**FPV cinema drone: product brief**

**Who and why**
- Film crews want moving shots that a stabilised camera drone is too slow to follow.
- They need a first-person-view multirotor that carries a box cinema camera without a gimbal.
- We build to order, 60 a year. Each crew brings its own camera and lens.

**Flight**
- Payload 2 kg, held firmly at 3 g in turns and landings
- 4.8 minutes (0.08 h) at a mean draw of 1,700 W
- Full thrust at least 2.5 times the weight
- Follows a car at 80 km/h
- Stays controllable when any one motor or propeller stops

**Size and mass**
- At most 6 kg ready to fly
- Inside an 800 mm circle with propellers turning
- At most 330 mm high on the ground at any camera setting

**Picture**
- Camera tilt set by hand, at least 10 to 30° upward
- Centre of mass within 5 mm of the centre of lift, fore and aft, over that range
- No propeller in shot with an 80° wide lens
- At least 80 % of the rotors' hover vibration kept from the camera

**Must fit**
- Caged camera: 92 mm wide, 101 long, 88 high. Four 1/4-20 sockets underneath (ISO 1222, 5.5 mm deep), 18 mm apart lengthwise and 64 across
- Uncaged cameras with one central socket
- 77 mm lens front; 12 V for camera and video link
- Crews' six-cell chargers, 22.2 V

**Use**
- Dry weather, from a flat pad
- A motor is changed on set without opening the body, using spares that the trade stocks
- The pilot needs a separate forward view

**Maker**
- A small workshop with machining, sheet work, routing, printing and electronics assembly. Outside suppliers cover castings, mouldings, composites, springs, gears, textiles and coatings.

The designer's answer:

**Load cases**

- Weight at the limit: 6 × 9.81 = 59 N. Required thrust: 2.5 × 59 = 147 N, or 37 N a corner.
- Payload at 3 g: 2 × 9.81 × 3 = 59 N, taken as 60 N.
- Energy: 1,700 W × 0.08 h = 136 Wh.

**1. Surviving a dead motor: eight rotors on four arms**

Four large single rotors of about 320 mm would fit the 800 mm circle and use less power, but one stopped motor brings the aircraft down. Eight rotors side by side, 20 mm apart, leave room for 207 mm propellers, and the two front discs then pass within about 10 mm of the centre line, ahead of the lens. I put two motors on each arm tip, one upright and one inverted, turning opposite ways. If one stops, its partner still lifts that corner.

The propellers are 9 × 5 inch with three blades. The motor diagonal is 464 mm, so the swept circle is 464 + 229 = 693 mm.

**2. Room for the camera between the discs: a wide X**

At low tilt with the camera slid forward, its 92 mm cage crosses the height of the upper discs. A square X leaves under 4 mm a side. Arms at 51.5° to the nose leave 134 mm between the front discs, so 21 mm a side. In plan, seen from the lens front, the discs stay at least 46° off the lens axis at every tilt; the lens sees 40°.

**3. Lower propellers above the ground: arched arms**

The lower motor's shaft ends 54.5 mm below the middle of the arm tip. A straight arm at body height would put it 20 mm underground. Longer legs would lift everything 47 mm, and the highest point, the lens at full tilt, from 298 to 345 mm, over the limit. So the body stays low and the arms arch up to 82 mm, which leaves 27 mm under the shaft. The blade tips pass about 8 mm from the arm's leg.

Each arm is an 8 mm plate of 6061 on edge, 12 mm deep outboard. At 42 N the highest bending stress is at the 7 mm tongue: 42 × 29 / (8 × 7²/6) = 19 MPa, far below yield at about 240 MPa. Laminate on edge would split at the tapped root holes.

On the feet alone the aircraft could tip only 12° forward, about 11° sideways or 9.5° toward a corner (tips 42 mm up, 251 mm beyond the foot) before the lower blades touched the ground, and broken pieces could hit the crew. So each foot holds a runner: a 10 mm carbon tube with a 1 mm wall, 3 mm above the ground, that reaches out under its propeller as far as the blade tips. With the whole 59 N on its end the tube bends 59 × 243³ / (3 × 100,000 × 290) = 10 mm. I allow 5 mm more for the printed foot, and the tips pass 29 mm above the tube. Tipped forward or sideways, two runners share the load, and the blades stay clear to about 30° and 45°.

An 8 mm square aluminium bar would weigh nearly four times as much and ring at 110 Hz, not far below the rotors' hover speed. I expect the tube to ring at about 200 Hz, which the rotors reach only near full thrust. It lies 14 mm to one side of the shaft, so that a socket reaches the propeller nut. In the wash of full thrust it costs up to 0.6 × 37² × 1.1 × 0.0023 = 2.1 N a corner.

**4. Thrust and energy**

| | Needed | Given |
|---|---|---|
| Corner thrust | 37 N | about 33.5 N at 32 A a motor, 31.4 N past the runner (estimate): missed |
| Hover torque at 6 kg | 0.34 × 59/126 = 0.16 N m | 0.19 N m rated, 0.34 peak |
| Energy | 136 Wh | 2 × 4 Ah × 22.2 V = 178 Wh |
| Current a plug | 8 × 32 / 2 = 128 A | 180 A |

The motors are 900 rpm/V outrunners on the common 19 mm circle, with M5 propeller shafts. The speed controllers are limited to 32 A a channel. That is 26 A rms a phase, within the 30 A motor plugs.

A pair's shafts then give 2 × 0.34 × 1,361 = 925 W, of which small propellers turn about two thirds, 617 W, into lift. Through one disc that makes ∛(2 × 1.2 × 0.041 × 617²) = 33.5 N, too little. The required thrust takes about 38 A a motor, or 31 A rms, which is over the plugs' rating. Larger plugs with a higher current limit must be settled before release; larger propellers would strike the arms. The frame is reckoned at 42 N, which leaves room for the extra thrust.

**5. A body that joins the arms and holds the electronics**

Two 4 mm plates lie 24 mm apart, with the arm roots bolted between them. A corner's moment becomes a push in one plate and a pull in the other: 42 × 164 / 24 = 287 N, shared by two M4 screws. The whole weight on the end of a runner makes it 59 × 277 / 24 = 681 N, or 21 MPa in the plate at each screw, well within the laminate's strength. The boards stand in the gap, on the usual 30.5 mm pattern.

The plates are phenolic laminate. It insulates under the power board, whose socket pins end about 1.4 mm above it, and it lets the radios through. Carbon laminate does neither, but a 3 mm carbon plate would be at least three times as stiff. I accept that loss.

**6. Balancing a heavy nose: packs behind, camera on a slide**

The packs sit on a tail tray, centred 138 mm behind the middle. At 17° of tilt, with the camera slid 40 mm forward, they balance the payload in front: 1.32 kg × 138 mm = 182 kg mm against 1.75 × 103 = 180.

Tilting moves the camera's mass backward, and every crew's lens differs, so the camera slides 65 mm on its plate. This shifts the whole aircraft's balance by 17 to 21 mm. Two outer slots take the caged camera's four screws, and a centre slot takes an uncaged one.

**7. Holding the tilt without a gimbal**

A milled cradle hangs between two 6 mm cheeks of 7075. Two M4 screws form the pivot. Two more run in curved slots at 44 mm radius, whose ends stop the tilt at 5 and 35°. At the front stop the payload exerts about 60 × 0.12 = 7 N m. Wedge-locking washers keep the four screws tight, and I expect about 12 N m of friction.

**8. Keeping the rotors out of the picture**

Hover speed is about 13,000 × √(54/126) = 8,500 rpm, or 142 Hz. Cheeks and camera stand on a 3 mm floating plate carried by six silicone-gel mounts. I estimate 65 N/mm together, so the 2.1 kg deck bounces at 28 Hz and passes 1/((142/28)² − 1) = 4 %. A mount ten times stiffer would bounce at 89 Hz and pass 65 %.

The load sits forward, about 103 mm ahead of the middle when the aircraft is balanced, so each front mount takes about 20 N at 3 g. I expect it to sink 2 to 3 mm of the 4.5 mm available.

**9. Leads to the motors, packs and payload**

- Three 18 AWG wires run along each arm to every motor and end in a keyed socket near its tip.
- Leads to the camera and video link hang in loops that pay out over the slide and tilt.
- The 8 AWG pack leads arch down into sockets at the sides of the waist, where fingers reach the plugs.
- The motor supply has no fuse, because a blown one drops the aircraft. The flight electronics and payload have their own fused outlets.

**Making 60 a year**

- Body plates, floating plate and tray: routed phenolic, flat, with countersinks on one face only.
- Arms, motor clamps, spars, cheeks, cradle, camera plate and cage bridge: milled aluminium, anodised; tapped holes are masked.
- Standoffs, sleeves and damper washers: turned.
- Link bracket: laser-cut flat sheet, then drilled.
- Battery pads: laser-cut rubber sheet.
- Feet, pilot camera holder, receiver holder and positioning mast: printed in PA12, with no tooling.
- Damper halves: moulded. At 720 identical pieces a year a small mould is justified.
- Boards: etched and reflowed.
- Bought: motors, propellers, packs, speed controllers, radios, pilot camera and the runners' carbon tube, which is cut to length and sealed at the ends. The crew brings the cinema camera and lens.

**Assembly and service**

1. Screw each motor to its clamp half.
2. Fit spars, standoffs and board screws to the bottom plate.
3. Glue a runner into each foot. Stand each arm on its tab and bolt it from below with its foot.
4. Stack the boards with their leads already soldered, and fit the pilot camera.
5. Clamp the motors to the arm tips, plug them in and tape the wires.
6. Close the top plate.
7. Fit the floating deck, then the camera in its cradle.
8. Fit tray, mast and packs, then balance.
9. Fit the propellers, the lower ones from outside, over their runners. Then plug in the packs.

To change a motor, unplug it at the arm and open its clamp. The body stays shut.

**Check against the brief**

| Target | Verdict |
|---|---|
| 60 a year | Met; one small mould |
| 2 kg at 3 g | Arms met: 3 g at 6 kg is 44 N a corner, or 20 MPa against 240; deck travel, tilt friction and landings to be tested |
| 4.8 min at 1,700 W | Met by calculation: 77 % of pack energy |
| Thrust 2.5 × weight | Missed by calculation, 126/59 = 2.1; needs the stronger drive of section 4, then to be tested |
| 80 km/h | Blade pitch gives 99 km/h at 13,000 rpm; to be tested |
| One motor stopped | To be tested |
| 6 kg | 5.0 kg planned, nearer 5.5 kg counted piece by piece, and 5.75 kg with the full 2 kg payload; to be weighed |
| 800 mm circle | Met, 693 mm |
| 330 mm high | Met, 298 mm at 35° with the camera slid forward |
| Tilt 10 to 30° | Met, 5 to 35° |
| Balance within 5 mm | Estimated within 4 mm, worst at 35°; to be tested |
| No propeller in shot | Met |
| 80 % of vibration removed | 96 % estimated; to be tested |
| Camera and supply interfaces | Met: both socket patterns, 12 V, six-cell packs; a 77 mm lens front stays 4.5 mm above the camera plate's face |
| Dry weather, flat pad | Dry weather met, with the boards open to the air; pad met by calculation, with runners under the blades; their ringing and a hard landing on one of them to be tested |
| Motor change, stocked spares | Met: 19 mm circle and M5 shaft; each spare needs its MR30 plug soldered on beforehand |
| Pilot's view | Met, with its own camera in the nose |

Weak spots that I accept:

- The laminate body is less stiff than carbon.
- At 35° the slide reaches its front stop slightly short of balance.
- Pulling the plugs is the only way to isolate the packs.

design.py (build123d, millimetres) builds the pieces and their assembly, and ends with product, the parts list, where each made piece names the folder of its shop programs. Its other words: bodies: what moves as one, the first standing still; joins: how the copies of a body hold; joints: a tree, each at 0 in the pose drawn; holds_by: the pair that keeps a setting, or hand, or load; stops: copies that meet at the end of a range; cables: drawn only; order: each copy with the way it comes from, and how far; show: about six seconds of the product at work; carries: the load of its use; yearly: how many are made in a year; spec: the ratings, loads, sizes and flows of such a product; drives: what moves each axis; tools: tool points with their payload; balances: it walks, flies, swims or balances. Part 1 of 3:

FILE: design.py
"""FPV cinema drone: a coaxial X8 with arched arms, which carries a box cinema camera."""
from math import atan, atan2, cos, degrees, pi, radians, sin, sqrt, tan

from build123d import *

# The nose points to +x and the left side to +y.

# ---- Holes and screw heads
CLEAR = {2: 2.4, 3: 3.4, 4: 4.5}
CORE = {3: 2.5, 4: 3.3}
SINK = {3: 6.72, 4: 8.96}  # ISO 10642 heads
PRESS_NUT_HOLE, PRESS_NUT_KNURL = 4.2, 4.28  # broaching nut for laminate: its knurled shank cuts its own grooves
INSERT_D, INSERT_L, INSERT_DEPTH = 4, 4, 6  # M3 heat-set insert and its hole
PRINT_PLAY = 0.3

PLATE_T = 4
FOOT_H = 19
STANDOFF_D, STANDOFF_L, STANDOFF_TAP = 6, 24, 9
FLOOR_Z = FOOT_H + PLATE_T
ROOF_Z = FLOOR_Z + STANDOFF_L
DECK_Z = ROOF_Z + PLATE_T
NOSE_X, NOSE_Y, NECK_X, REAR_X, REAR_Y, WAIST = 134, 33, 96, -66, 40, (18, 67)
SHOULDER = (72, 48)  # where the neck widens toward the front arms
NOTCH_X, NOTCH_Y = 122, 11.5
LOBE = (85.5, 16)  # reach along the arm and half width
CORNER_R, WINDOW_R = 4, 4.5
NOSE_POST, NECK_POST = (123, 22), (88, 25)
CABLE_WINDOWS = [(27, 33, 10, 10), (27, -33, 10, 10), (80, 0, 10, 14)]  # x, y, length, width
TOP_VENTS = [(0, 0, 22, 30), (-48, 0, 18, 34)]  # over the speed controllers and the capacitors
BOTTOM_VENTS = [(0, 0, 18, 22), (54, 0, 18, 22), (96, 0, 14, 14)]

# ---- Arms, measured from the middle of the aircraft
ARM_ANGLE, MOTOR_R, TIP_Z = 51.5, 232, 82
ARM_T, ARM_H, TONGUE_H = 8, 12, 7
ROOT_R, SHOULDER_R = 52, 203
INNER_ARCH, OUTER_ARCH = (155, 48), (146, 62)  # where the arch levels out, and its radius
ARCH_SWEEP, HEEL, HOCK_Z = 65, (84, 28), 32  # past the arch the underside runs straight down to the hock, and in to the heel
ROOT_MID, ROOT_SCREWS, ROOT_TAP, ROOT_WINDOW = 68, (58, 78), 11, 10  # two M4 through each plate into the root
TAB_L, TAB_H, TAB_PLAY, LEAD_IN = 6, PLATE_T - 0.2, 0.1, 0.5  # a tab sets the root in line on the bottom plate
SLOT_RELIEF, ARM_RELIEF = 1.6, 2.4
MOUNT_L, MOUNT_W, MOUNT_H, MOUNT_GAP, MOUNT_POCKET, MOUNT_BORE = 54, 30, 13, 0.4, 27, 8
KEY_X, KEY_L, KEY_PLAY, MOUNT_BOLT = 21, 4, 0.3, (22, 10.5)
FOOT_TOP, FOOT_SOLE, FOOT_SPLAY, FOOT_PAD = (37, 32), (22, 30), 16, 5
FOOT_SLEEVE_D, FOOT_SLEEVE_BORE, FOOT_FLANGE = 8, 4.2, (13, 1.5)  # carries a root screw's force past the foot, which its flange holds
# A runner reaches from each foot to the blade tips, beside the shaft, so that a socket reaches the propeller nut
RUNNER_D, RUNNER_BORE, RUNNER_R, RUNNER_AT = 10, 8, (62, 345), (14, 8)  # across the arm, and above the ground
RUNNER_SOCKET = (12.5, 13, 43, 18)  # on the foot: x, y, length, width
WIRE_ROOM, WRAP_T, WRAP_ANGLES = 2.3, 0.5, (110, 140)  # the sleeve round the arch and its wires
MOTOR_PLUG_R, MOTOR_PLUG, MOTOR_SOCKET_L, MOTOR_PIN = 186, (10, 13.5, 5.2), 14, (2, 3.5)  # MR30: three 2 mm pins 3.5 apart
TAPE_R, TAPE_W = 180, 8

# ---- Motors, bought complete and balanced, measured from the face of the base
MOTOR_PCD = 19
BASE_T, BASE_LOBE, BASE_NECK = 5, 6.4, 16
BEARING_D, BEARING_SEAT, BEARING_W, BEARING_Z, BASE_BORE = 11, 10.99, 5, (4, 17), 9.4  # 685 bearings in N7 seats
COLUMN_TOP = BEARING_Z[1] + BEARING_W
STATOR_D, STATOR_H, STATOR_BORE, STATOR_Z, TEETH = 31, 10, 14, 11, 12
AIR_GAP, BOND = 0.5, 0.04
MAGNETS, MAGNET_H, MAGNET_ARC = 14, 12, 21
BELL_D, RING_BORE, RING_Z, RING_TOP = 37, 35, 8, 24.5
MAGNET_R = STATOR_D / 2 + AIR_GAP
BELL_RIM, BELL_TOP, PROP_SEAT = 27.8, 29, 14
VENTS, VENT_R, SPOKE_W, VENT_CORNER = 6, (8.5, 15), 3, 1.7
SHAFT_D, JOURNAL_D, COLLAR_D, HUB_BORE, HUB_PRESS = 5, 4.99, 6.8, 5.5, 0.03  # the g6 journal slides into the bearings
SHAFT_END, SHAFT_TIP, SHAFT_THREAD, SHAFT_TAP = 3.2, 48, 11.5, 7
PROP_D, PROP_PITCH, PROP_HUB_H, PROP_STEEPEST = 228.6, 127, 9, 36
BLADE = [(4, 7.5, 4.5), (10, 9, 4.2), (16, 13, 3.6), (24, 21, 3), (33, 25, 2.7), (46, 24.5, 2.3), (61, 22, 2),
         (78, 17.5, 1.6), (95, 12.5, 1.2), (107, 7.5, 0.9), (PROP_D / 2, 3, 0.6)]  # radius, chord, thickness
# Front left, front right, rear right, rear left; the upper four, then the lower four
PROP_ANGLES = [88, 46, 97, 20, 48, 92, 88, 70]
PROP_HANDS = [-1, 1, -1, 1, 1, -1, 1, -1]  # 1 turns counter-clockwise, seen from above

# ---- Tail and batteries
SPAR_Y, SPAR_T, SPAR_X, SPAR_STEP, SPAR_LOW = 24, 6.35, (35, -200), -99, (9, 16)  # quarter-inch plate
SPAR_ROOT_SCREWS, TRAY_SCREWS = (28, -46), (-108, -138, -191)
TRAY_Z, TRAY_X, TRAY_W, PAD_T = 23, (-68, -204), 82, 2
PACK_L, PACK_W, PACK_H, PACK_X, CELLS = 138, 76, 38, -138, 6
PACK_Z = TRAY_Z + PLATE_T + PAD_T
STRAP_X, STRAP_W, STRAP_T = (-85, -160), 22, 1.5
TRAY_WINDOWS = [(-102, 0, 44, 24), (-166, 0, 52, 24)]
BALANCE_PLUG = (8, 6, 20)
# The positioning module stands behind the packs, level with their top, under open sky
GPS_X, GPS_SIZE, GPS_HEAD, GPS_SCREW_Y = -224, (22, 22, 8), (26, 26, 10), 10
MAST_FOOT, MAST, MAST_WALL, MAST_H = (16, 30, 8), (12, 14), 2, PAD_T + 2 * PACK_H

# ---- Boards
BOARD_T, SPACER_H, STACK = 1.6, 4, 30.5  # the 30.5 mm stack pattern
NUT_H, SHORT_SPACER, LONG_SPACER = 2.4, 3, 6
LOW_BOARD_Z = FLOOR_Z + SPACER_H
HIGH_BOARD_Z = LOW_BOARD_Z + BOARD_T + 2 * SPACER_H
# The power board spans the waist under the speed controllers, with a battery socket at each side and its capacitors behind
POWER_Z, POWER_T, POWER_SCREWS = FLOOR_Z + NUT_H, 2, [(-60, 31), (-8, 42)]
POWER_OUTLINE = [(20, 65), (-20, 65), (-20, 44), (-29, 35), (-64, 35)]
POWER_TOP = POWER_Z + POWER_T
SOCKET_Y, SOCKET_SIZE, SOCKET_DEPTH, PLUG_H, PIN_D, PIN_PITCH = 55, (30, 15, 24), 12, 22, 8, 14.5  # EC8
POWER_PADS, WIRE_HOLE = [(-33, 5.5), (-32, 16)], 4.2  # pads for the lower and the upper speed controller
OUTLET_AT, OUTLET_PITCH, OUTLET_HOLE = (15, 32), 3, 1.1  # the fused leads to the regulator board
ESC_SIZE, ESC_PAD_X, ESC_PAD_PITCH = (48, 50), 10, 6
ESC_Z = (POWER_TOP + SHORT_SPACER, POWER_TOP + SHORT_SPACER + BOARD_T + LONG_SPACER)
CONTROL_X, CONTROL_SIZE, REGULATOR_SIZE, GROMMET_HOLE, GROMMET_LIP = 54, (44, 50), (44, 56), 4, 1.2
REAR_LIGHT_X, INLET_X, PAYLOAD_X, FRONT_LIGHT_X, FLIGHT_X = -15, -6.9, 1, 8.1, 15.7  # the regulator board's sockets face the open sides
CONTROL_REAR_Y, CONTROL_FRONT_Y, CONTROL_USB_X = 6, (-8.8, -0.8, 8.2), 5
VIDEO_X, VIDEO_SIZE, VIDEO_HOLES = 96, (30, 30, 14), 25.5
RECEIVER_SIZE, USB_SIZE, USB_PROUD = (20, 13, 4.5), (16, 14, 4.5), 0.5  # the mouth stands past the plate's edge
SMA_D, SMA_PITCH, SMA_NUT_T, ANTENNA_AT = 6.35, 0.706, 2, (-24, 39)  # SMA, 1/4-36
ANTENNA_SPLAY = 50  # the stalks lean out past the sockets of the video link
LIGHT_SIZE, LIGHT_R, LED_PITCH = (34, 8, 1), 157, 7

# ---- Floating plate and dampers
# In silicone gel of Shore 10 A the six dampers give 65 N/mm: the 2.1 kg deck bounces at 28 Hz, a quarter of the rotors' speed in a hover
DAMPER_D, DAMPER_NECK, DAMPER_FLANGE, DAMPER_CONE, DAMPER_BORE = 15, 9, 1, (10, 12), 7
SLEEVE_D, SLEEVE_BORE, SLEEVE_L, DAMPER_SQUEEZE, WASHER_T = 6, 3.2, 12, 1, 2  # the sleeve sets the squeeze
FLOAT_T = 3
DAMPER_T = (SLEEVE_L - FLOAT_T) / 2  # as squeezed, by 18 %
FLOAT_Z = DECK_Z + DAMPER_T
FLOAT_TOP = FLOAT_Z + FLOAT_T
NUT_DAMPERS = [(58, 36), (-6, 32)]
EAR_R, FLOAT_WAIST = 11, 28
FLOAT_WINDOWS = [(22, 0, 40, 24), (68, 0, 34, 24)]
RECEIVER_X, RECEIVER_HOLDER, RECEIVER_FLOOR, RECEIVER_SCREW_Y, AERIAL_X = 103, (26, 30, 15), 8, 6, (3, 8)

# ---- Camera mount; the cradle and all that it carries are measured from the pivot, along the lens
PIVOT, TILT, TILT_RANGE, SLIDE = (28, 89), 17, (5, 35), (0, 65)
CHEEK_T, CHEEK_Y, CHEEK_SCREWS, CHEEK_TAP = 6, 17, (18, 52, 92), 8.5
CHEEK_OUTLINE = [(8, FLOAT_TOP), (104, FLOAT_TOP), (104, 63), (82, 98.8), (25, 95.2), (20, 89), (8, 63)]
CHEEK_WINDOW = [(25, 72), (59.5, 72), (64, 90), (40, 88)]
LOCK_R, LOCK_DROP, LOCK_SLOT, PIVOT_BORE = 44, 30, 4.4, 4.2
TICK_R, TICK_L, TICK_W, TICK_DEPTH, TICK_STEP = 51.5, 4, 1.5, 0.3, 5
LOCK_AT = (LOCK_R * cos(radians(LOCK_DROP)), -LOCK_R * sin(radians(LOCK_DROP)))
CRADLE_W, CRADLE_CHANNEL, CRADLE_TOP, CRADLE_WEB = 33.8, 21, 7, 5
CRADLE_LEAD_IN, CRADLE_TAP, CRADLE_SLOT = 0.8, 8.5, 14
CRADLE_OUTLINE = [(-8, CRADLE_TOP), (-8, -5), (40, -32), (60, -2), (83, -2), (83, CRADLE_TOP)]
CAMERA_SCREW_D, CAMERA_SCREW_PITCH, CAMERA_SLOT = 6.35, 1.27, 6.7  # 1/4-20 tripod thread
CAMERA_SCREW_L, CAMERA_SOCKET = 10.5, 5.5  # ISO 1222: the screw stands 4.5 out of the plate, and the socket is 5.5 deep
CAMERA_SCREW_X, CAMERA_SCREW_Y = (-4, 14), 32  # the cage's holes, outside the cheeks, where a key reaches them
CENTRE_SLOT = (8, 69)  # for the tripod socket of a camera without a cage
CAGE_X, CAGE_W, CAGE_T, CAGE_RECESS = (-11, 86), 80, 6, 1
CAGE_SCREWS = [(x, side * (CRADLE_W + CRADLE_CHANNEL) / 4) for x in (12, 44, 74) for side in (1, -1)]  # in the cradle's keels
CAGE_WINDOWS = [(x, side * 16, 16, 16) for x in (28, 59) for side in (1, -1)]
CAMERA_Z, CAMERA_H, CAMERA_W, CAMERA_X = CRADLE_TOP + CAGE_T, 88, 90, (-20, -11, 53, 81)
CAMERA_TOP = CAMERA_Z + CAMERA_H
LENS_Z, LENS_X, LENS_L, LENS_D, BAYONET_D, MOUNT_RING_D = 56, 89, 76, 77, 50, 70
LOCK_PIN_R, LOCK_PIN_D, LOCK_PIN_H, RELEASE = 27.5, 2.5, 1.2, (12, 7, 3)  # the mount's sprung lock pin and its button
BRIDGE_X, BRIDGE_H, BRIDGE_BOSS, BRIDGE_SCREW = (70, 86), 10, (19, 28, 15), (76, 27)
BRIDGE_GROOVE, BRIDGE_COUNTERBORE = (10, 2), (7.5, 4.2)
BRACKET_T, BRACKET_Z, BRACKET_SLOT = 3, (16, 154), (129, 36, 9)
BRACKET_FOOT = [(y, z) for y in (-22, 22) for z in (24, 37)]
LINK_W, LINK_T, LINK_Z, LINK_SCREW_Y, LINK_SCREW_Z = 66, 32, (45, 153), 26, (60, 147)
LINK_X = CAMERA_X[0] - BRACKET_T
LINK_SEAM_X = LINK_X - 6
STUB_D, STUB_L, STUB_X, STUB_Y, STUB_Z = 12, 41, -39, 13, 136

# ---- Pilot camera
PILOT_AT, PILOT_TILT, PILOT_RANGE = (130, 35.5), 10, (0, 40)
PILOT_W, PILOT_BACK, PILOT_FRONT, PILOT_LENS = 20, 7, 8, (15, 18)
HOLDER_X, HOLDER_Y, HOLDER_WALL, HOLDER_PLAY = (116, NOSE_X), 28, 4, 0.2
HOLDER_SCREW = (120.5, 14.5)

UP = (Align.CENTER, Align.CENTER, Align.MIN)
DOWN = (Align.CENTER, Align.CENTER, Align.MAX)
ARM_ANGLES = [ARM_ANGLE, -ARM_ANGLE, 180 + ARM_ANGLE, 180 - ARM_ANGLE]
WIRE_SIDES = [1, -1, 1, -1]  # the flank of each arm that carries the wires; the lights are on the other


# ======== Patterns and sketches that several pieces share
def polar(r, angle, across=0):
    a = radians(angle)
    return (r * cos(a) - across * sin(a), r * sin(a) + across * cos(a))


def both(*points):
    return [(x, side * y) for x, y in points for side in (1, -1)]


def grid(x, length, width):
    return both((x + length / 2, width / 2), (x - length / 2, width / 2))


ROOT_HOLES = [polar(r, a) for a in ARM_ANGLES for r in ROOT_SCREWS]
POSTS = both(NECK_POST, NOSE_POST)
SOCKET_AT = both((0, SOCKET_Y))
TOP_WINDOWS = CABLE_WINDOWS + TOP_VENTS + [(x, y, SOCKET_SIZE[0] + 2, SOCKET_SIZE[1] + 2) for x, y in SOCKET_AT]
DAMPERS = both(NOSE_POST, *NUT_DAMPERS)
MOTOR_HOLES = [polar(MOTOR_PCD / 2, 45 + 90 * k) for k in range(4)]
SPAR_HOLES = both(*[(x, SPAR_Y) for x in SPAR_ROOT_SCREWS])
TRAY_HOLES = both(*[(x, SPAR_Y) for x in TRAY_SCREWS])
CHEEK_HOLES = both(*[(x, CHEEK_Y + CHEEK_T / 2) for x in CHEEK_SCREWS])
CAMERA_HOLES = both(*[(x, CAMERA_SCREW_Y) for x in CAMERA_SCREW_X])
TRIPOD_HOLES = CAMERA_HOLES + [(CENTRE_SLOT[0], 0)]
GPS_HOLES, RECEIVER_HOLES, HOLDER_HOLES = both((GPS_X, GPS_SCREW_Y)), both((RECEIVER_X, RECEIVER_SCREW_Y)), both(HOLDER_SCREW)
POWER_POSTS, ESC_POSTS, CONTROL_POSTS = both(*POWER_SCREWS), grid(0, STACK, STACK), grid(CONTROL_X, STACK, STACK)
VIDEO_POSTS = grid(VIDEO_X, VIDEO_HOLES, VIDEO_HOLES)
LED_X = [(k - 1.5) * LED_PITCH for k in range(4)]
LINK_HOLES = [(side * LINK_SCREW_Y, z) for z in LINK_SCREW_Z for side in (1, -1)]


def turned(profile):
    """The half section of a round piece, from (radius, height) corners."""
    with BuildSketch(Plane.XZ) as section:
        Polygon(*profile, align=None)
    return section.sketch


def rounded(corners, radius):
    with BuildSketch() as shape:
        Polygon(*corners, align=None)
        fillet(shape.vertices(), radius)
    return shape.sketch


def mirrored(half):
    return half + [(x, -y) for x, y in reversed(half)]


def windows(rows, radius=3):
    with BuildSketch() as shape:
        for x, y, length, width in rows:
            with Locations((x, y)):
                RectangleRounded(length, width, radius)
    return shape.sketch


def body_outline(notch):
    reach, half = LOBE
    front = [polar(reach, ARM_ANGLE, -half), polar(reach, ARM_ANGLE, half), WAIST]
    nose = [(NOTCH_X, NOTCH_Y), (NOSE_X, NOTCH_Y)] if notch else []
    rear = [(-x, y) for x, y in reversed(front)]
    return rounded(mirrored(nose + [(NOSE_X, NOSE_Y), (NECK_X, NOSE_Y), SHOULDER] + front + rear + [(REAR_X, REAR_Y)]), CORNER_R)


def tab_slots():
    with BuildSketch() as slots:
        with Locations(*[Rot(0, 0, a) * Pos(ROOT_MID, 0) for a in ARM_ANGLES]):
            Rectangle(TAB_L + TAB_PLAY, ARM_T + TAB_PLAY)
    return slots.sketch


def slot_reliefs():
    """Drilled corners let a square tab into a routed slot."""
    dx, dy = (TAB_L + TAB_PLAY) / 2 - 0.5, (ARM_T + TAB_PLAY) / 2 - 0.5
    return [polar(ROOT_MID + i * dx, a, j * dy) for a in ARM_ANGLES for i in (1, -1) for j in (1, -1)]


def at_height(points, z):
    return [(x, y, z) for x, y in points]


def from_below(points):
    return [Pos(x, y) * Rot(180, 0, 0) for x, y in points]


# ======== Frame
def make_bottom_plate():
    with BuildPart() as plate:
        extrude(body_outline(notch=False), PLATE_T)
        extrude(tab_slots(), PLATE_T, mode=Mode.SUBTRACT)
        extrude(windows(BOTTOM_VENTS), PLATE_T, mode=Mode.SUBTRACT)
        with Locations(*slot_reliefs()):
            Hole(SLOT_RELIEF / 2)
        with Locations(*ROOT_HOLES):
            Hole(CLEAR[4] / 2)
        with Locations(*POSTS, *POWER_POSTS, *ESC_POSTS, *CONTROL_POSTS, *HOLDER_HOLES):
            Hole(CLEAR[3] / 2)
        with Locations(*VIDEO_POSTS):
            Hole(CLEAR[2] / 2)
        with Locations(*at_height(SPAR_HOLES, PLATE_T)):
            CounterSinkHole(CLEAR[3] / 2, SINK[3] / 2, counter_sink_angle=90)
    return plate.part


def make_top_plate():
    with BuildPart() as plate:
        extrude(body_outline(notch=True), PLATE_T)
        extrude(windows(TOP_WINDOWS, WINDOW_R), PLATE_T, mode=Mode.SUBTRACT)
        with Locations(*both(NOSE_POST)):
            Hole(CLEAR[3] / 2)
        with Locations(*both(*NUT_DAMPERS)):
            Hole(PRESS_NUT_HOLE / 2)
        with Locations(*both(ANTENNA_AT)):
            Hole(6.5 / 2)
        for d, holes in ((3, both(NECK_POST)), (4, ROOT_HOLES)):
            with Locations(*at_height(holes, PLATE_T)):
                CounterSinkHole(CLEAR[d] / 2, SINK[d] / 2, counter_sink_angle=90)
    return plate.part


def arm_edge():
    """The arm's outline: x from the middle of the aircraft, y above the ground."""
    low, high = TIP_Z - ARM_H / 2, TIP_Z + ARM_H / 2
    (inner_x, inner_r), (outer_x, outer_r) = INNER_ARCH, OUTER_ARCH
    dx, dz = polar(inner_r, 90 + ARCH_SWEEP)
    arch_end = (inner_x + dx, low - inner_r + dz)
    hock = (arch_end[0] - (arch_end[1] - HOCK_Z) / tan(radians(ARCH_SWEEP)), HOCK_Z)
    knee = (outer_x - sqrt(outer_r**2 - (ROOF_Z - high + outer_r) ** 2), ROOF_Z)
    key = (MOTOR_R + KEY_X - KEY_L / 2, MOTOR_R + KEY_X + KEY_L / 2)
    tongue = [(SHOULDER_R, ARM_H / 2), (SHOULDER_R, TONGUE_H / 2), (key[0], TONGUE_H / 2), (key[0], ARM_H / 2), (key[1], ARM_H / 2)]
    tab = [(ROOT_MID + side * TAB_L / 2, FLOOR_Z - drop) for side, drop in ((1, 0), (1, TAB_H), (-1, TAB_H), (-1, 0))]
    with BuildSketch() as profile:
        with BuildLine():
            Polyline((outer_x, high), *[(x, TIP_Z + y) for x, y in mirrored(tongue)], (inner_x, low))
            RadiusArc((inner_x, low), arch_end, -inner_r)
            Polyline(arch_end, hock, HEEL, (HEEL[0], FLOOR_Z), *tab, (ROOT_R, FLOOR_Z), (ROOT_R, ROOF_Z), knee)
            RadiusArc(knee, (outer_x, high), outer_r)
        make_face()
        roots = [(SHOULDER_R, TIP_Z + side * TONGUE_H / 2) for side in (1, -1)]
        for corners, radius in ((roots + [knee], 1.6), ([HEEL], 4), ([hock], 12)):
            fillet([profile.vertices().sort_by_distance(corner)[0] for corner in corners], radius)
        chamfer([profile.vertices().sort_by_distance(corner)[0] for corner in tab[1:3] + [(x, z) for x in key for z in (low, high)]], LEAD_IN)
    return profile.sketch


def arm_reliefs():
    tab = [(ROOT_MID + side * (TAB_L / 2 + 0.7), FLOOR_Z - 0.7) for side in (1, -1)]
    return tab + [(MOTOR_R + KEY_X - KEY_L / 2 - 0.7, TIP_Z + side * (TONGUE_H / 2 + 0.7)) for side in (1, -1)]


def make_arm():
    with BuildPart() as arm:
        extrude(arm_edge(), ARM_T, dir=(0, 0, 1))
        with Locations(*arm_reliefs()):
            Hole(ARM_RELIEF / 2)
        with Locations((ROOT_MID, (FLOOR_Z + ROOF_Z) / 2)):
            Hole(ROOT_WINDOW / 2)
        for z, turn in ((ROOF_Z, -90), (FLOOR_Z, 90)):
            with Locations(*[Pos(r, z, ARM_T / 2) * Rot(turn, 0, 0) for r in ROOT_SCREWS]):
                Hole(4 / 2, ROOT_TAP)
                Hole(CORE[4] / 2, STANDOFF_L)
    return arm.part


def mount_edge():
    return windows([(0, 0, MOUNT_L, MOUNT_W)])


def key_slot():
    with BuildSketch() as slot:
        with Locations((KEY_X, 0)):
            SlotCenterToCenter(ARM_T + KEY_PLAY, KEY_L + KEY_PLAY, rotation=90)
    return slot.sketch


def mount_pocket():
    with BuildSketch() as pocket:
        Circle(MOUNT_POCKET / 2)
        with Locations((KEY_X + KEY_L / 2, 0)):
            RectangleRounded(MOUNT_L, ARM_T + KEY_PLAY, 1.8, align=(Align.MAX, Align.CENTER))
    return pocket.sketch


def make_motor_mount():
    """Half a clamp. Two of them, face to face, squeeze the arm's tongue and carry a motor each."""
    with BuildPart() as mount:
        extrude(Pos(0, 0, MOUNT_GAP / 2) * mount_edge(), (MOUNT_H - MOUNT_GAP) / 2)
        extrude(key_slot(), MOUNT_H, mode=Mode.SUBTRACT)
        extrude(mount_pocket(), TONGUE_H / 2, mode=Mode.SUBTRACT)
        Hole(MOUNT_BORE / 2)
        with Locations(*[Pos(x, y, TONGUE_H / 2) * Rot(180, 0, 0) for x, y in MOTOR_HOLES]):
            CounterSinkHole(CLEAR[3] / 2, SINK[3] / 2, counter_sink_angle=90)
        with Locations(*[(side * MOUNT_BOLT[0], MOUNT_BOLT[1]) for side in (1, -1)]):
            Hole(CLEAR[3] / 2)
        with Locations(*[(side * MOUNT_BOLT[0], -MOUNT_BOLT[1]) for side in (1, -1)]):
            Hole(3 / 2)
    return mount.part


def make_standoff():
    with BuildPart() as post:
        Cylinder(STANDOFF_D / 2, STANDOFF_L, align=UP)
        chamfer(post.edges().filter_by(GeomType.CIRCLE), 0.3)
        Hole(CORE[3] / 2)
        with Locations(Pos(0, 0, STANDOFF_L), Rot(180, 0, 0)):
            Hole(3 / 2, STANDOFF_TAP)
    return post.part


def make_foot():
    screws = [(r - ROOT_MID, 0) for r in ROOT_SCREWS]
    with BuildPart() as foot:
        with BuildSketch():
            with Locations((FOOT_SPLAY, 0)):
                RectangleRounded(*FOOT_SOLE, 5)
        with BuildSketch(Plane.XY.offset(FOOT_H - FOOT_PAD)) as pad:
            RectangleRounded(*FOOT_TOP, 8)
        loft()
        extrude(pad.sketch, FOOT_PAD)
        extrude(windows([RUNNER_SOCKET]), FOOT_H)
        with Locations(Pos(RUNNER_R[0] - ROOT_MID, *RUNNER_AT) * Rot(0, 90, 0)):
            Cylinder((RUNNER_D + PRINT_PLAY) / 2, 100, align=UP, mode=Mode.SUBTRACT)
        with Locations(*from_below(screws)):
            CounterBoreHole((FOOT_SLEEVE_D + PRINT_PLAY) / 2, FOOT_FLANGE[0] / 2 + PRINT_PLAY, FOOT_H - FOOT_PAD)
    return foot.part


def make_foot_sleeve():
    with BuildPart() as sleeve:
        Cylinder(FOOT_SLEEVE_D / 2, FOOT_PAD, align=UP)
        chamfer(sleeve.edges().sort_by(Axis.Z)[-1], 0.3)
        Cylinder(FOOT_FLANGE[0] / 2, FOOT_FLANGE[1], align=DOWN)
        Hole(FOOT_SLEEVE_BORE / 2)
    return sleeve.part


def spar_edge():
    notch = (STRAP_X[1] + STRAP_W / 2 + 4, STRAP_X[1] - STRAP_W / 2 - 4)
    with BuildSketch() as profile:
        Polygon((SPAR_X[0], FOOT_H), (SPAR_STEP + 4, FOOT_H), (SPAR_STEP, TRAY_Z), (notch[0], TRAY_Z), (notch[0] - 2, TRAY_Z - 2),
                (notch[1] + 2, TRAY_Z - 2), (notch[1], TRAY_Z), (SPAR_X[1], TRAY_Z), (SPAR_X[1], SPAR_LOW[1]), (SPAR_STEP - 10, SPAR_LOW[0]),
                (SPAR_X[0], SPAR_LOW[0]), align=None)
        fillet(profile.vertices(), 3.2)
    return profile.sketch


def make_tail_spar():
    with BuildPart() as spar:
        extrude(spar_edge(), SPAR_T, dir=(0, 0, 1))
        with Locations(*[Pos(x, TRAY_Z, SPAR_T / 2) * Rot(-90, 0, 0) for x in SPAR_ROOT_SCREWS + TRAY_SCREWS]):
            Hole(3 / 2)
    return spar.part


def tray_edge():
    """Notches in the sides keep the straps in place; the tail tapers to the positioning mast."""
    side = [(TRAY_X[0], PACK_W / 2), (STRAP_X[0] - STRAP_W / 2 - 2, PACK_W / 2), (STRAP_X[0] - STRAP_W / 2 - 6, TRAY_W / 2),
            (STRAP_X[1] + STRAP_W / 2 + 6, TRAY_W / 2), (STRAP_X[1] + STRAP_W / 2 + 2, PACK_W / 2), (STRAP_X[1] - STRAP_W / 2 - 2, PACK_W / 2),
            (STRAP_X[1] - STRAP_W / 2 - 6, TRAY_W / 2), (TRAY_X[1], TRAY_W / 2), (GPS_X - MAST_FOOT[0] / 2, MAST_FOOT[1] / 2)]
    return rounded(mirrored(side), CORNER_R)


def make_battery_tray():
    with BuildPart() as tray:
        extrude(tray_edge(), PLATE_T, dir=(0, 0, 1))
        extrude(windows(TRAY_WINDOWS, 6), PLATE_T, mode=Mode.SUBTRACT)
        with Locations(*GPS_HOLES):
            Hole(CLEAR[3] / 2)
        with Locations(*at_height(TRAY_HOLES, PLATE_T)):
            CounterSinkHole(CLEAR[3] / 2, SINK[3] / 2, counter_sink_angle=90)
    return tray.part


def make_battery_pad():
    with BuildPart() as pad:
        with BuildSketch():
            RectangleRounded(PACK_L - 14, 20, 5)
        extrude(amount=PAD_T)
    return pad.part


# ======== Motors
def base_foot():
    with BuildSketch() as foot:
        Circle(BASE_NECK / 2 + 0.5)
        for angle in (45, -45):
            SlotCenterToCenter(MOTOR_PCD, BASE_LOBE, rotation=angle)
        fillet([v for v in foot.vertices() if abs(Vector(v).length - BASE_NECK / 2 - 0.5) < 0.01 and min(abs(v.X), abs(v.Y)) > 1], 2.2)
    return foot.sketch


def make_motor_base():
    column, seat = (STATOR_BORE - BOND) / 2, BEARING_SEAT / 2
    lower = BEARING_Z[0] + BEARING_W
    with BuildPart() as base:
        extrude(base_foot(), BASE_T)
        revolve(turned([(0, BASE_T), (BASE_NECK / 2, BASE_T), (BASE_NECK / 2, STATOR_Z), (column, STATOR_Z), (column, COLUMN_TOP - 0.4),
                        (column - 0.4, COLUMN_TOP), (0, COLUMN_TOP)]), Axis.Z)
        revolve(turned([(0, 0), (seat + 0.3, 0), (seat, 0.3), (seat, lower), (BASE_BORE / 2, lower), (BASE_BORE / 2, BEARING_Z[1]),
                        (seat, BEARING_Z[1]), (seat, COLUMN_TOP - 0.3), (seat + 0.3, COLUMN_TOP), (0, COLUMN_TOP)]), Axis.Z, mode=Mode.SUBTRACT)
        with Locations(*at_height(MOTOR_HOLES, BASE_T)):
            Hole(3 / 2, BASE_T)
    return base.part


def bell_vents():
    with BuildSketch() as vents:
        Circle(VENT_R[1])
        Circle(VENT_R[0], mode=Mode.SUBTRACT)
        with PolarLocations(VENT_R[1], VENTS):
            Rectangle(2 * VENT_R[1], SPOKE_W, mode=Mode.SUBTRACT)
        fillet(vents.vertices(), VENT_CORNER)
    return vents.sketch


def make_bell():
    rim, spigot = BELL_D / 2, (RING_BORE - BOND) / 2
    with BuildPart() as bell:
        revolve(turned([(HUB_BORE / 2, RING_TOP), (MAGNET_R, RING_TOP), (MAGNET_R, COLUMN_TOP), (spigot - 0.3, COLUMN_TOP), (spigot, COLUMN_TOP + 0.3),
                        (spigot, RING_TOP), (rim, RING_TOP), (rim, BELL_RIM - 0.8), (rim - 0.8, BELL_RIM), (PROP_SEAT / 2, BELL_TOP),
                        (HUB_BORE / 2, BELL_TOP)]), Axis.Z)
        extrude(bell_vents(), BELL_TOP, mode=Mode.SUBTRACT)
    return bell.part


def make_flux_ring():
    with BuildPart() as ring:
        with BuildSketch(Plane.XY.offset(RING_Z)):
            Circle(BELL_D / 2)
            Circle(RING_BORE / 2, mode=Mode.SUBTRACT)
        extrude(amount=RING_TOP - RING_Z)
        chamfer(ring.edges().filter_by(GeomType.CIRCLE).group_by(Axis.Z)[0], 0.2)
    return ring.part


def make_motor_shaft():
    journal, collar, hub, stud = JOURNAL_D / 2, COLLAR_D / 2, (HUB_BORE + HUB_PRESS) / 2, SHAFT_D / 2
    with BuildPart() as shaft:
        revolve(turned([(0, SHAFT_END), (journal - 0.3, SHAFT_END), (journal, SHAFT_END + 0.3), (journal, COLUMN_TOP), (collar, COLUMN_TOP),
                        (collar, RING_TOP), (hub, RING_TOP), (hub, BELL_TOP - 1), (stud, BELL_TOP - 0.3), (stud, SHAFT_TIP - 0.6),
                        (stud - 0.6, SHAFT_TIP), (0, SHAFT_TIP)]), Axis.Z)
        with Locations(Pos(0, 0, SHAFT_END) * Rot(180, 0, 0)):
            Hole(3 / 2, SHAFT_TAP)
            Hole(CORE[3] / 2, SHAFT_TAP + 1.5)
    return shaft.part


def make_stator_core():
    with BuildPart() as core:
        with BuildSketch(Plane.XY.offset(STATOR_Z)):
            Circle(STATOR_D / 2)
            Circle(STATOR_D / 2 - 1.2, mode=Mode.SUBTRACT)
            with PolarLocations(STATOR_D / 2, TEETH, start_angle=180 / TEETH):
                Rectangle(4, 1.8, mode=Mode.SUBTRACT)
            with PolarLocations(11.4, TEETH):
                Rectangle(7, 2.2)
            Circle(STATOR_BORE / 2 + 1.6)
            Circle(STATOR_BORE / 2, mode=Mode.SUBTRACT)
        extrude(amount=STATOR_H)
    return core.part


def make_stator_winding():
    with BuildPart() as winding:
        with BuildSketch(*[Rot(0, 0, k * 360 / TEETH) * Plane.YZ.offset(9).location for k in range(TEETH)]):
            with Locations((0, STATOR_Z + STATOR_H / 2)):
                RectangleRounded(4.5, STATOR_H + 5, 1.8)
                Rectangle(2.2, STATOR_H, mode=Mode.SUBTRACT)
        extrude(amount=5.1)
        with BuildSketch(Plane.XY.offset(STATOR_Z - 3.3)):
            Circle(11.5)
            Circle(9.5, mode=Mode.SUBTRACT)
        extrude(amount=1.2)
    return winding.part


def make_magnet():
    with BuildPart() as magnet:
        revolve(turned([(MAGNET_R, COLUMN_TOP - MAGNET_H), (RING_BORE / 2 - 0.02, COLUMN_TOP - MAGNET_H), (RING_BORE / 2 - 0.02, COLUMN_TOP),
                        (MAGNET_R, COLUMN_TOP)]), Axis.Z, MAGNET_ARC)
    return magnet.part


def make_bearing_inner():
    with BuildPart() as ring:
        Cylinder(6.96 / 2, BEARING_W, align=UP)
        Hole(SHAFT_D / 2)
    return ring.part


def make_bearing_outer():
    r = BEARING_D / 2
    with BuildPart() as ring:
        revolve(turned([(4.6, 0), (r, 0), (r, BEARING_W), (4.6, BEARING_W), (4.6, BEARING_W - 0.3), (3.5, BEARING_W - 0.3), (3.5, 0.3), (4.6, 0.3)]), Axis.Z)
    return ring.part


def blade_section(radius, chord, thickness, hand):
    """A cambered aerofoil, set at the angle that the pitch asks for."""
    angle = min(degrees(atan(PROP_PITCH / (2 * pi * radius))), PROP_STEEPEST)
    camber = 0.035 * chord
    points = []
    for k in range(12):
        along, across = cos(k * pi / 6), sin(k * pi / 6)
        y, z = polar(along * chord / 2, angle, across * (1 + 0.35 * along) * thickness / 2 + camber * (0.5 - along**2))
        points.append((hand * y, z))
    with BuildSketch(Plane.YZ.offset(radius)) as section:
        with BuildLine():
            Spline(*points, periodic=True)
        make_face()
    return section.sketch


def make_propeller(hand):
    with BuildPart() as blade:
        loft([blade_section(*row, hand) for row in BLADE])
    with BuildPart() as propeller:
        Cylinder(PROP_SEAT / 2, PROP_HUB_H)
        with PolarLocations(0, 3):
            add(blade.part)
        Hole(5.05 / 2)
    return propeller.part


def make_prop_nut():
    with BuildPart() as nut:
        revolve(turned([(0, 0), (5.9, 0), (5.9, 1), (4, 1.8), (3.8, 6), (3.2, 7), (0, 7)]), Axis.Z)
        with BuildSketch():
            RegularPolygon(4, 6, major_radius=False)
        extrude(amount=5)
        Hole(SHAFT_D / 2)
    return nut.part


# ======== Floating plate, dampers and camera mount
def float_edge():
    (mid_x, mid_y), (rear_x, rear_y) = NUT_DAMPERS
    with BuildSketch() as outline:
        Polygon(*mirrored([(NOTCH_X - 4, NOTCH_Y + 3), (NOSE_POST[0], NOSE_POST[1]), (NOSE_POST[0] - 6, FLOAT_WAIST), (mid_x + 24, FLOAT_WAIST), (mid_x, mid_y + 8),
                           (mid_x - 22, FLOAT_WAIST), (rear_x + 22, FLOAT_WAIST), (rear_x, rear_y + 8), (rear_x - 6, rear_y - 4)]), align=None)
        with Locations(*DAMPERS):
            Circle(EAR_R)
        fillet([v for v in outline.vertices() if len([e for e in outline.edges() if e.distance_to(v) < 0.01]) == 2], 3)
    return outline.sketch


def make_floating_plate():
    """Its countersinks face down, toward the top plate."""
    with BuildPart() as plate:
        extrude(float_edge(), FLOAT_T, dir=(0, 0, 1))
        extrude(windows(FLOAT_WINDOWS, 5), FLOAT_T, mode=Mode.SUBTRACT)
        with Locations(*DAMPERS):
            Hole(DAMPER_NECK / 2)
        with Locations(*from_below(CHEEK_HOLES + RECEIVER_HOLES)):
            CounterSinkHole(CLEAR[3] / 2, SINK[3] / 2, counter_sink_angle=90)
    return plate.part


def damper_bore():
    """Its foot centres on the sleeve; the rest stands clear, so that the plate can move sideways too."""
    height = DAMPER_T + DAMPER_SQUEEZE
    return [(DAMPER_BORE / 2, height + FLOAT_T / 2), (DAMPER_BORE / 2, height - DAMPER_FLANGE), (SLEEVE_D / 2, 1.5), (SLEEVE_D / 2, 0)]


def make_damper():
    """Half a damper of silicone gel, Shore 10 A, at its free height: one enters the floating plate from below, one caps it."""
    height = DAMPER_T + DAMPER_SQUEEZE
    with BuildPart() as damper:
        revolve(turned([(DAMPER_CONE[0] / 2, 0), (DAMPER_CONE[1] / 2, height - DAMPER_FLANGE), (DAMPER_D / 2, height - DAMPER_FLANGE), (DAMPER_D / 2, height),
                        (DAMPER_NECK / 2, height), (DAMPER_NECK / 2, height + FLOAT_T / 2), *damper_bore()]), Axis.Z)
    return damper.part


def make_damper_sleeve():
    with BuildPart() as sleeve:
        Cylinder(SLEEVE_D / 2, SLEEVE_L, align=UP)
        chamfer(sleeve.edges().filter_by(GeomType.CIRCLE), 0.3)
        Hole(SLEEVE_BORE / 2)
    return sleeve.part


def make_damper_washer():
    with BuildPart() as washer:
        Cylinder(DAMPER_D / 2, WASHER_T, align=UP)
        Hole(SLEEVE_BORE / 2)
    return washer.part


def make_receiver_holder():
    length, width, height = RECEIVER_HOLDER
    with BuildPart() as holder:
        extrude(windows([(0, 0, length, width)], 2), height)
        with Locations((0, 0, RECEIVER_FLOOR)):
            Box(RECEIVER_SIZE[0] + 2 * PRINT_PLAY, width - 6, height, align=UP, mode=Mode.SUBTRACT)
        with Locations((-length / 2, 0, RECEIVER_FLOOR)):
            Box(length, 6, height, align=UP, mode=Mode.SUBTRACT)  # the lead leaves here
        with Locations(*[Pos(x, width / 2, RECEIVER_FLOOR + RECEIVER_SIZE[2] / 2) * Rot(-90, 0, 0) for x in AERIAL_X]):
            Hole(2 / 2, 4)  # the aerials leave here
        with Locations((length / 2, 0, height / 2)):
            Box(2, width - 8, height - 5, mode=Mode.SUBTRACT)  # sunk front panel
        with Locations(*from_below(both((0, RECEIVER_SCREW_Y)))):
            Hole(INSERT_D / 2, INSERT_DEPTH)
    return holder.part


def make_gps_holder():
    """A mast whose lead runs inside."""
    head = MAST_H - GPS_HEAD[2]
    with BuildPart() as holder:
        extrude(windows([(0, 0, *MAST_FOOT[:2])], 4), MAST_FOOT[2])
        extrude(windows([(0, 0, *MAST)]), head)
        loft([Pos(0, 0, head - 8) * windows([(0, 0, *MAST)]), Pos(0, 0, head) * windows([(0, 0, *GPS_HEAD[:2])], 2)])
        extrude(Pos(0, 0, head) * windows([(0, 0, *GPS_HEAD[:2])], 2), GPS_HEAD[2])
        with Locations((0, 0, MAST_H)):
            Box(GPS_SIZE[0] + 2 * PRINT_PLAY, GPS_SIZE[1] + 2 * PRINT_PLAY, GPS_SIZE[2], align=DOWN, mode=Mode.SUBTRACT)
        extrude(windows([(0, 0, *(v - 2 * MAST_WALL for v in MAST))], 1), MAST_H, mode=Mode.SUBTRACT)
        with Locations((MAST_FOOT[0] / 2, 0)):
            Box(MAST_FOOT[0], 8, 5, align=UP, mode=Mode.SUBTRACT)  # the lead enters here
        with Locations(*from_below(both((0, GPS_SCREW_Y)))):
            Hole(INSERT_D / 2, INSERT_DEPTH)
    return holder.part


def cheek_edge():
    with BuildSketch() as profile:
        Polygon(*CHEEK_OUTLINE, align=None)
        fillet(profile.vertices().filter_by_position(Axis.Y, FLOAT_TOP + 1, 200), CORNER_R)
        add(rounded(CHEEK_WINDOW, 3.2), mode=Mode.SUBTRACT)
        with BuildLine(mode=Mode.PRIVATE) as swing:
            play = degrees((LOCK_SLOT - PIVOT_BORE) / 2 / LOCK_R)
            CenterArc(PIVOT, LOCK_R, TILT_RANGE[0] - LOCK_DROP + play, TILT_RANGE[1] - TILT_RANGE[0] - 2 * play)
        SlotArc(swing.edges()[0], LOCK_SLOT, mode=Mode.SUBTRACT)
    return profile.sketch


def tick_angles():
    return [tilt - LOCK_DROP for tilt in range(TILT_RANGE[0], TILT_RANGE[1] + 1, TICK_STEP)]


def make_cheek():
    """The scale is on both faces, so one piece serves both sides."""
    with BuildPart() as cheek:
        extrude(cheek_edge(), CHEEK_T, dir=(0, 0, 1))
        with Locations(PIVOT):
            Hole(PIVOT_BORE / 2)
        with BuildSketch(Plane.XY, Plane.XY.offset(CHEEK_T - TICK_DEPTH)):
            with Locations(*[Pos(PIVOT) * Rot(0, 0, a) * Pos(TICK_R, 0) for a in tick_angles()]):
                SlotOverall(TICK_L, TICK_W)
        extrude(amount=TICK_DEPTH, mode=Mode.SUBTRACT)
        with Locations(*[Pos(x, FLOAT_TOP, CHEEK_T / 2) * Rot(90, 0, 0) for x in CHEEK_SCREWS]):
            Hole(3 / 2, CHEEK_TAP)
            Hole(CORE[3] / 2, CHEEK_TAP + 1.5)
    return cheek.part


def cradle_edge():
    with BuildSketch() as profile:
        Polygon(*CRADLE_OUTLINE, align=None)
        fillet([v for v in profile.vertices() if v.Y < 0 and v.X < CRADLE_OUTLINE[-1][0]], 6.5)
    return profile.sketch


def camera_slots():
    rear, front = (x + travel for x, travel in zip(CAMERA_SCREW_X, SLIDE))
    with BuildSketch() as slots:
        with Locations(*both(((rear + front) / 2, CAMERA_SCREW_Y))):
            SlotOverall(front - rear + CAMERA_SCREW_D + 0.15, CAMERA_SLOT)
        add(centre_slot(CAMERA_SLOT))
    return slots.sketch


def centre_slot(width):
    with BuildSketch() as slot:
        with Locations((sum(CENTRE_SLOT) / 2, 0)):
            SlotCenterToCenter(CENTRE_SLOT[1] - CENTRE_SLOT[0], width)
    return slot.sketch


def make_tilt_cradle():
    with BuildPart() as cradle:
        extrude(Plane.XZ * cradle_edge(), CRADLE_W / 2, both=True)
        chamfer(cradle.faces().filter_by(Axis.Y).edges(), CRADLE_LEAD_IN)  # leads it in between the cheeks
        with Locations((0, 0, CRADLE_TOP - CRADLE_WEB)):
            Box(200, CRADLE_CHANNEL, 50, align=DOWN, mode=Mode.SUBTRACT)
        extrude(centre_slot(CRADLE_SLOT), CRADLE_TOP, mode=Mode.SUBTRACT)
        with Locations(*at_height(CAGE_SCREWS, CRADLE_TOP)):
            Hole(3 / 2, CRADLE_TAP)
            Hole(CORE[3] / 2, CRADLE_TAP + 1.5)
        with Locations(Plane.XZ):
            with Locations((0, 0), LOCK_AT):
                Hole(4 / 2)
    return cradle.part


def make_camera_plate():
    with BuildPart() as plate:
        extrude(windows([(sum(CAGE_X) / 2, 0, CAGE_X[1] - CAGE_X[0], CAGE_W)], 2), CAGE_T)
        extrude(windows(CAGE_WINDOWS, 4), CAGE_T, mode=Mode.SUBTRACT)
        extrude(camera_slots(), CAGE_T, mode=Mode.SUBTRACT)
        with Locations(*at_height(CAGE_SCREWS, CAGE_T)):  # the heads lie below the face that the camera slides on
            CounterSinkHole(CLEAR[3] / 2, SINK[3] / 2 + CAGE_RECESS, counter_sink_angle=90)
    return plate.part


def bridge_edge():
    half, boss, front = CAGE_W / 2, BRIDGE_BOSS[1] / 2, BRIDGE_X[0] + BRIDGE_BOSS[0]
    return rounded(mirrored([(front, boss), (BRIDGE_X[1], boss + 4), (BRIDGE_X[1], half), (BRIDGE_X[0], half)]), 4.2)


def make_cage_bridge():
    """The bar across the camera's brow, with a grooved boss for a lens support."""
    with BuildPart() as bridge:
        extrude(bridge_edge(), BRIDGE_BOSS[2], dir=(0, 0, 1))
        with Locations(*[(BRIDGE_X[0], side * (BRIDGE_BOSS[1] + CAGE_W) / 2, BRIDGE_H) for side in (1, -1)]):
            Box(CAGE_W, CAGE_W, BRIDGE_H, align=UP, mode=Mode.SUBTRACT)
        with Locations((BRIDGE_X[0], 0, BRIDGE_BOSS[2])):
            Box(CAGE_W, *BRIDGE_GROOVE, align=DOWN, mode=Mode.SUBTRACT)
        with Locations(*at_height(both(BRIDGE_SCREW), BRIDGE_H)):
            CounterBoreHole(CLEAR[4] / 2, BRIDGE_COUNTERBORE[0] / 2, BRIDGE_COUNTERBORE[1])
    return bridge.part


def make_link_bracket():
    """Drawn flat: x across the camera, y up; its top face lies on the camera."""
    with BuildPart() as bracket:
        with BuildSketch():
            with Locations((0, sum(BRACKET_Z) / 2)):
                RectangleRounded(LINK_W, BRACKET_Z[1] - BRACKET_Z[0], 6)
            with Locations((0, BRACKET_SLOT[0])):
                SlotOverall(*BRACKET_SLOT[1:], rotation=90, mode=Mode.SUBTRACT)
            with Locations((0, 74)):
                RectangleRounded(34, 48, 6, mode=Mode.SUBTRACT)
        extrude(amount=BRACKET_T)
        with Locations(*BRACKET_FOOT):
            Hole(CLEAR[4] / 2)
        with Locations(*LINK_HOLES[2:]):
            Hole(CLEAR[3] / 2)
        with Locations(*at_height(LINK_HOLES[:2], BRACKET_T)):
            CounterSinkHole(CLEAR[3] / 2, SINK[3] / 2, counter_sink_angle=90)
    return bracket.part


def make_pilot_holder():
    """Slides over the nose standoffs. The two faces of its back wall stop the camera at the ends of its tilt."""
    x, z = PILOT_AT[0], PILOT_AT[1] - FLOOR_Z
    crest = (x - PILOT_BACK, z - PILOT_BACK * tan(radians(PILOT_RANGE[1] / 2)))
    behind = HOLDER_X[0] - 1
    with BuildPart() as holder:
        extrude(windows([(sum(HOLDER_X) / 2, 0, HOLDER_X[1] - HOLDER_X[0], 2 * HOLDER_Y)], 2), STANDOFF_L)
        with BuildSketch(Plane.XZ):
            Polygon((crest[0], -1), (HOLDER_X[1] + 1, -1), (HOLDER_X[1] + 1, STANDOFF_L + 1), (behind, STANDOFF_L + 1),
                    (behind, crest[1] + (crest[0] - behind) / tan(radians(PILOT_RANGE[1]))), crest, align=None)
        extrude(amount=PILOT_W / 2 + HOLDER_PLAY, both=True, mode=Mode.SUBTRACT)
        with Locations((HOLDER_X[0], 0, 6)):
            Box(20, 6, STANDOFF_L, align=UP, mode=Mode.SUBTRACT)  # the lead passes here
        with Locations(*both(NOSE_POST)):
            Hole(STANDOFF_D / 2 + PRINT_PLAY)
        with Locations(*from_below(HOLDER_HOLES)):
            Hole(INSERT_D / 2, INSERT_DEPTH)
        with Locations(*[Pos(x, side * HOLDER_Y, z) * Rot(-90 * side, 0, 0) for side in (1, -1)]):
            CounterBoreHole(CLEAR[2] / 2, 4.6 / 2, HOLDER_Y - PILOT_W / 2 - HOLDER_WALL, HOLDER_Y)
    return holder.part


# ======== Boards, bare
def board(size, holes, hole_d):
    with BuildSketch() as shape:
        RectangleRounded(*size, 3)
        with Locations(*holes):
            Circle(hole_d / 2, mode=Mode.SUBTRACT)
    return shape.sketch


def power_edge():
    return rounded(mirrored(POWER_OUTLINE), 3)


def socket_pins(y):
    """Plus, then minus."""
    return [(side * PIN_PITCH / 2, y) for side in (1, -1)]


def outlet_holes(y):
    return [(OUTLET_AT[0], y + side * OUTLET_PITCH / 2) for side in (1, -1)]


def make_power_board():
    with BuildPart() as pcb:
        extrude(power_edge(), POWER_T, dir=(0, 0, 1))
        with Locations(*POWER_POSTS, *ESC_POSTS):
            Hole(3.2 / 2)
        with Locations(*both(*socket_pins(SOCKET_Y))):
            Hole((PIN_D + 0.2) / 2)
        with Locations(*both(*POWER_PADS)):
            Hole(WIRE_HOLE / 2)
        with Locations(*both(*outlet_holes(OUTLET_AT[1]))):
            Hole(OUTLET_HOLE / 2)
    return pcb.part


def make_regulator_board():
    with BuildPart() as pcb:
        extrude(board(REGULATOR_SIZE, grid(0, STACK, STACK), 3.2), BOARD_T)
    return pcb.part


def make_flight_controller():
    with BuildPart() as pcb:
        extrude(board(CONTROL_SIZE, grid(0, STACK, STACK), GROMMET_HOLE), BOARD_T)
    return pcb.part


def make_light_board():
    with BuildPart() as pcb:
        with BuildSketch():
            RectangleRounded(*LIGHT_SIZE[:2], 1)
        extrude(amount=LIGHT_SIZE[2])
    return pcb.part


# ======== Bought units
def make_led():
    with BuildPart() as led:
        Box(3.5, 2.8, 1.9, align=UP)
    return led.part


def make_speed_controller():
    with BuildPart() as unit:
        extrude(board(ESC_SIZE, grid(0, STACK, STACK), 3.2), BOARD_T)
        with GridLocations(7, 6.4, 3, 6):
            Box(6, 5, 1.2, align=DOWN)  # transistors
        with Locations((0, 0, BOARD_T)):
            Box(22, 38, 2, align=UP)
            with GridLocations(0, 4, 1, 10):
                Box(22, 1.4, 3.5, align=UP)  # heat sink
            with Locations(*both(*[(side * (ESC_PAD_X + k * ESC_PAD_PITCH), 22.5) for side in (1, -1) for k in (-1, 0, 1)])):
                Box(4, 4, 0.3, align=UP)  # phase pads
            with Locations(*both((-20, 5))):
                Box(7, 7, 0.3, align=UP)  # battery pads
            with Locations((18, 0)):
                Box(4.5, 10, 3, align=UP)  # signal socket
    return unit.part

def make_spacer(height):
    with BuildPart() as spacer:
        Cylinder(3, height, align=UP)
        Hole(3.2 / 2)
    return spacer.part


def make_grommet():
    with BuildPart() as grommet:
        revolve(turned([(1.5, -SPACER_H), (3, -SPACER_H), (3, 0), (GROMMET_HOLE / 2, 0), (GROMMET_HOLE / 2, BOARD_T), (2.8, BOARD_T),
                        (2.8, BOARD_T + GROMMET_LIP), (1.5, BOARD_T + GROMMET_LIP)]), Axis.Z)
    return grommet.part


def keyed(length, width):
    """A connector's section: one end is round and one square, so that it mates one way only."""
    with BuildSketch() as shape:
        Rectangle(length, width)
        fillet(shape.vertices().group_by(Axis.X)[0], 0.45 * width)
        fillet(shape.vertices().group_by(Axis.X)[-1], 0.15 * width)
    return shape.sketch


def make_battery_socket():
    length, width, height = SOCKET_SIZE
    with BuildPart() as socket:
        extrude(keyed(length, width), height)
        extrude(Pos(0, 0, height) * keyed(length - 2.4, width - 2.4), -SOCKET_DEPTH, mode=Mode.SUBTRACT)
        with Locations(*at_height(socket_pins(0), -3)):
            Cylinder(PIN_D / 2, height + 1, align=UP)
    return socket.part


def make_battery_plug():
    length, width, _ = SOCKET_SIZE
    with BuildPart() as plug:
        extrude(keyed(length, width), PLUG_H)
        extrude(keyed(length - 2.6, width - 2.6), 0.5 - SOCKET_DEPTH)
        with Locations(*socket_pins(0)):
            Hole(PIN_D / 2, SOCKET_DEPTH)
        with Locations((0, 0, PLUG_H / 2)):
            with GridLocations(length, 0, 2, 1):
                with Locations(*[(0, 0, z) for z in (-5, 0, 5)]):
                    Box(1.6, width, 2, mode=Mode.SUBTRACT)  # it is pinched by its grooved ends, with 25 free beyond each
    return plug.part


def make_motor_socket():
    """Its mouth is at z = 0, and the plug enters from +z."""
    _, width, height = MOTOR_PLUG
    with BuildPart() as socket:
        extrude(keyed(width, height), -MOTOR_SOCKET_L)
        extrude(keyed(width - 1.4, height - 1.4), -6, mode=Mode.SUBTRACT)
        with Locations((0, 0, -1)):
            with GridLocations(MOTOR_PIN[1], 0, 3, 1):
                Cylinder(MOTOR_PIN[0] / 2, 6, align=DOWN)
    return socket.part


def make_motor_plug():
    length, width, height = MOTOR_PLUG
    with BuildPart() as plug:
        extrude(keyed(width, height), length)
        extrude(keyed(width - 1.6, height - 1.6), -5.5)
        with GridLocations(MOTOR_PIN[1], 0, 3, 1):
            Hole(MOTOR_PIN[0] / 2, 6)
    return plug.part


def make_balance_plug():
    """Seven poles, in a guard that is pulled by its ribs."""
    with BuildPart() as plug:
        Box(*BALANCE_PLUG)
        chamfer(plug.edges(), 0.8)
        with Locations(*[(0, -BALANCE_PLUG[1] / 2, (k - 3) * 2.5) for k in range(7)]):
            Box(4, 1.6, 1.2, mode=Mode.SUBTRACT)
    return plug.part


def make_battery():
    cell = PACK_H / CELLS
    with BuildPart() as pack:
        with BuildSketch(Plane.YZ):
            with Locations(*[(0, (k + 0.5) * cell) for k in range(CELLS)]):
                RectangleRounded(PACK_W, cell, 1.6)
            with Locations((0, PACK_H / 2)):
                Rectangle(PACK_W - 1.6, PACK_H - cell)
        extrude(amount=PACK_L / 2 - 4, both=True)
        with BuildPart() as ends:
            with Locations((0, 0, PACK_H / 2)):
                Box(PACK_L, PACK_W - 3, PACK_H - 2)
            fillet(ends.edges(), 3)
    return pack.part


def make_strap():
    height = PACK_Z + 2 * PACK_H - TRAY_Z
    with BuildPart() as strap:
        with BuildSketch(Plane.YZ):
            with Locations((0, height / 2)):
                RectangleRounded(PACK_W + 2 * STRAP_T, height + 2 * STRAP_T, 2.5)
                Rectangle(PACK_W, height, mode=Mode.SUBTRACT)
            with Locations((-2, height + 1.5 * STRAP_T)):
                Rectangle(56, STRAP_T)  # the end that is folded back
        extrude(amount=STRAP_W / 2, both=True)
        with Locations(Pos(0, 28, height + STRAP_T + 1.5) * Rot(0, 90, 0)):
            Cylinder(2.5, STRAP_W + 5)  # buckle
    return strap.part


def make_runner():
    with BuildPart() as runner:
        Cylinder(RUNNER_D / 2, RUNNER_R[1] - RUNNER_R[0], align=UP)
        Hole(RUNNER_BORE / 2)
    return runner.part


def make_wire_tape():
    """Round the arm and the two motor sockets that lie above and below it."""
    width, height = MOTOR_PLUG[1], ARM_H + 2 * MOTOR_PLUG[2]
    with BuildPart() as wrap:
        with BuildSketch(Plane.YZ):
            RectangleRounded(width + 2 * WRAP_T, height + 2 * WRAP_T, 1.2)
            RectangleRounded(width, height, 0.7, mode=Mode.SUBTRACT)
        extrude(amount=TAPE_W / 2, both=True)
    return wrap.part


def arch_band(over, under):
    """The side view of the arch between the sleeve's ends, grown by so much on its back and underneath."""
    (inner_x, inner_r), (outer_x, outer_r) = INNER_ARCH, OUTER_ARCH
    centre = Vector(inner_x, TIP_Z - ARM_H / 2 - inner_r)
    with BuildSketch() as band:
        with Locations((outer_x, TIP_Z + ARM_H / 2 - outer_r)):
            Circle(outer_r + over)
        with Locations(centre):
            Circle(inner_r - under, mode=Mode.SUBTRACT)
        Polygon(centre, *[centre + polar(2 * outer_r, angle) for angle in WRAP_ANGLES], align=None, mode=Mode.INTERSECT)
    return band.sketch


def make_arm_sleeve():
    """Tape, wound tight on the arch's corners and over the wires on its back and flanks."""
    with BuildPart() as sleeve:
        extrude(arch_band(WIRE_ROOM + WRAP_T, WRAP_T), ARM_T / 2 + WIRE_ROOM + WRAP_T, both=True)
        fillet(sleeve.edges().filter_by(GeomType.CIRCLE), 1.2)
        for over, under, half in ((0, 0, ARM_T / 2), (WIRE_ROOM, -1, ARM_T / 2 - 0.7), (-1, -1, ARM_T / 2 + WIRE_ROOM)):
            extrude(arch_band(over, under), half, both=True, mode=Mode.SUBTRACT)
    return sleeve.part


def make_video_transmitter():
    with BuildPart() as unit:
        extrude(windows([(0, 0, *VIDEO_SIZE[:2])], 2), VIDEO_SIZE[2])
        with Locations((0, 0, VIDEO_SIZE[2])):
            with GridLocations(0, 4, 1, 6):
                Box(22, 1.6, 1.5, align=DOWN, mode=Mode.SUBTRACT)
        with Locations(*[Pos(x, y) * Rot(180, 0, 0) for x, y in grid(0, VIDEO_HOLES, VIDEO_HOLES)]):
            Hole(2 / 2, 4.5)
    return unit.part


def make_receiver():
    with BuildPart() as unit:
        extrude(windows([(0, 0, *RECEIVER_SIZE[:2])], 1), RECEIVER_SIZE[2])
    return unit.part
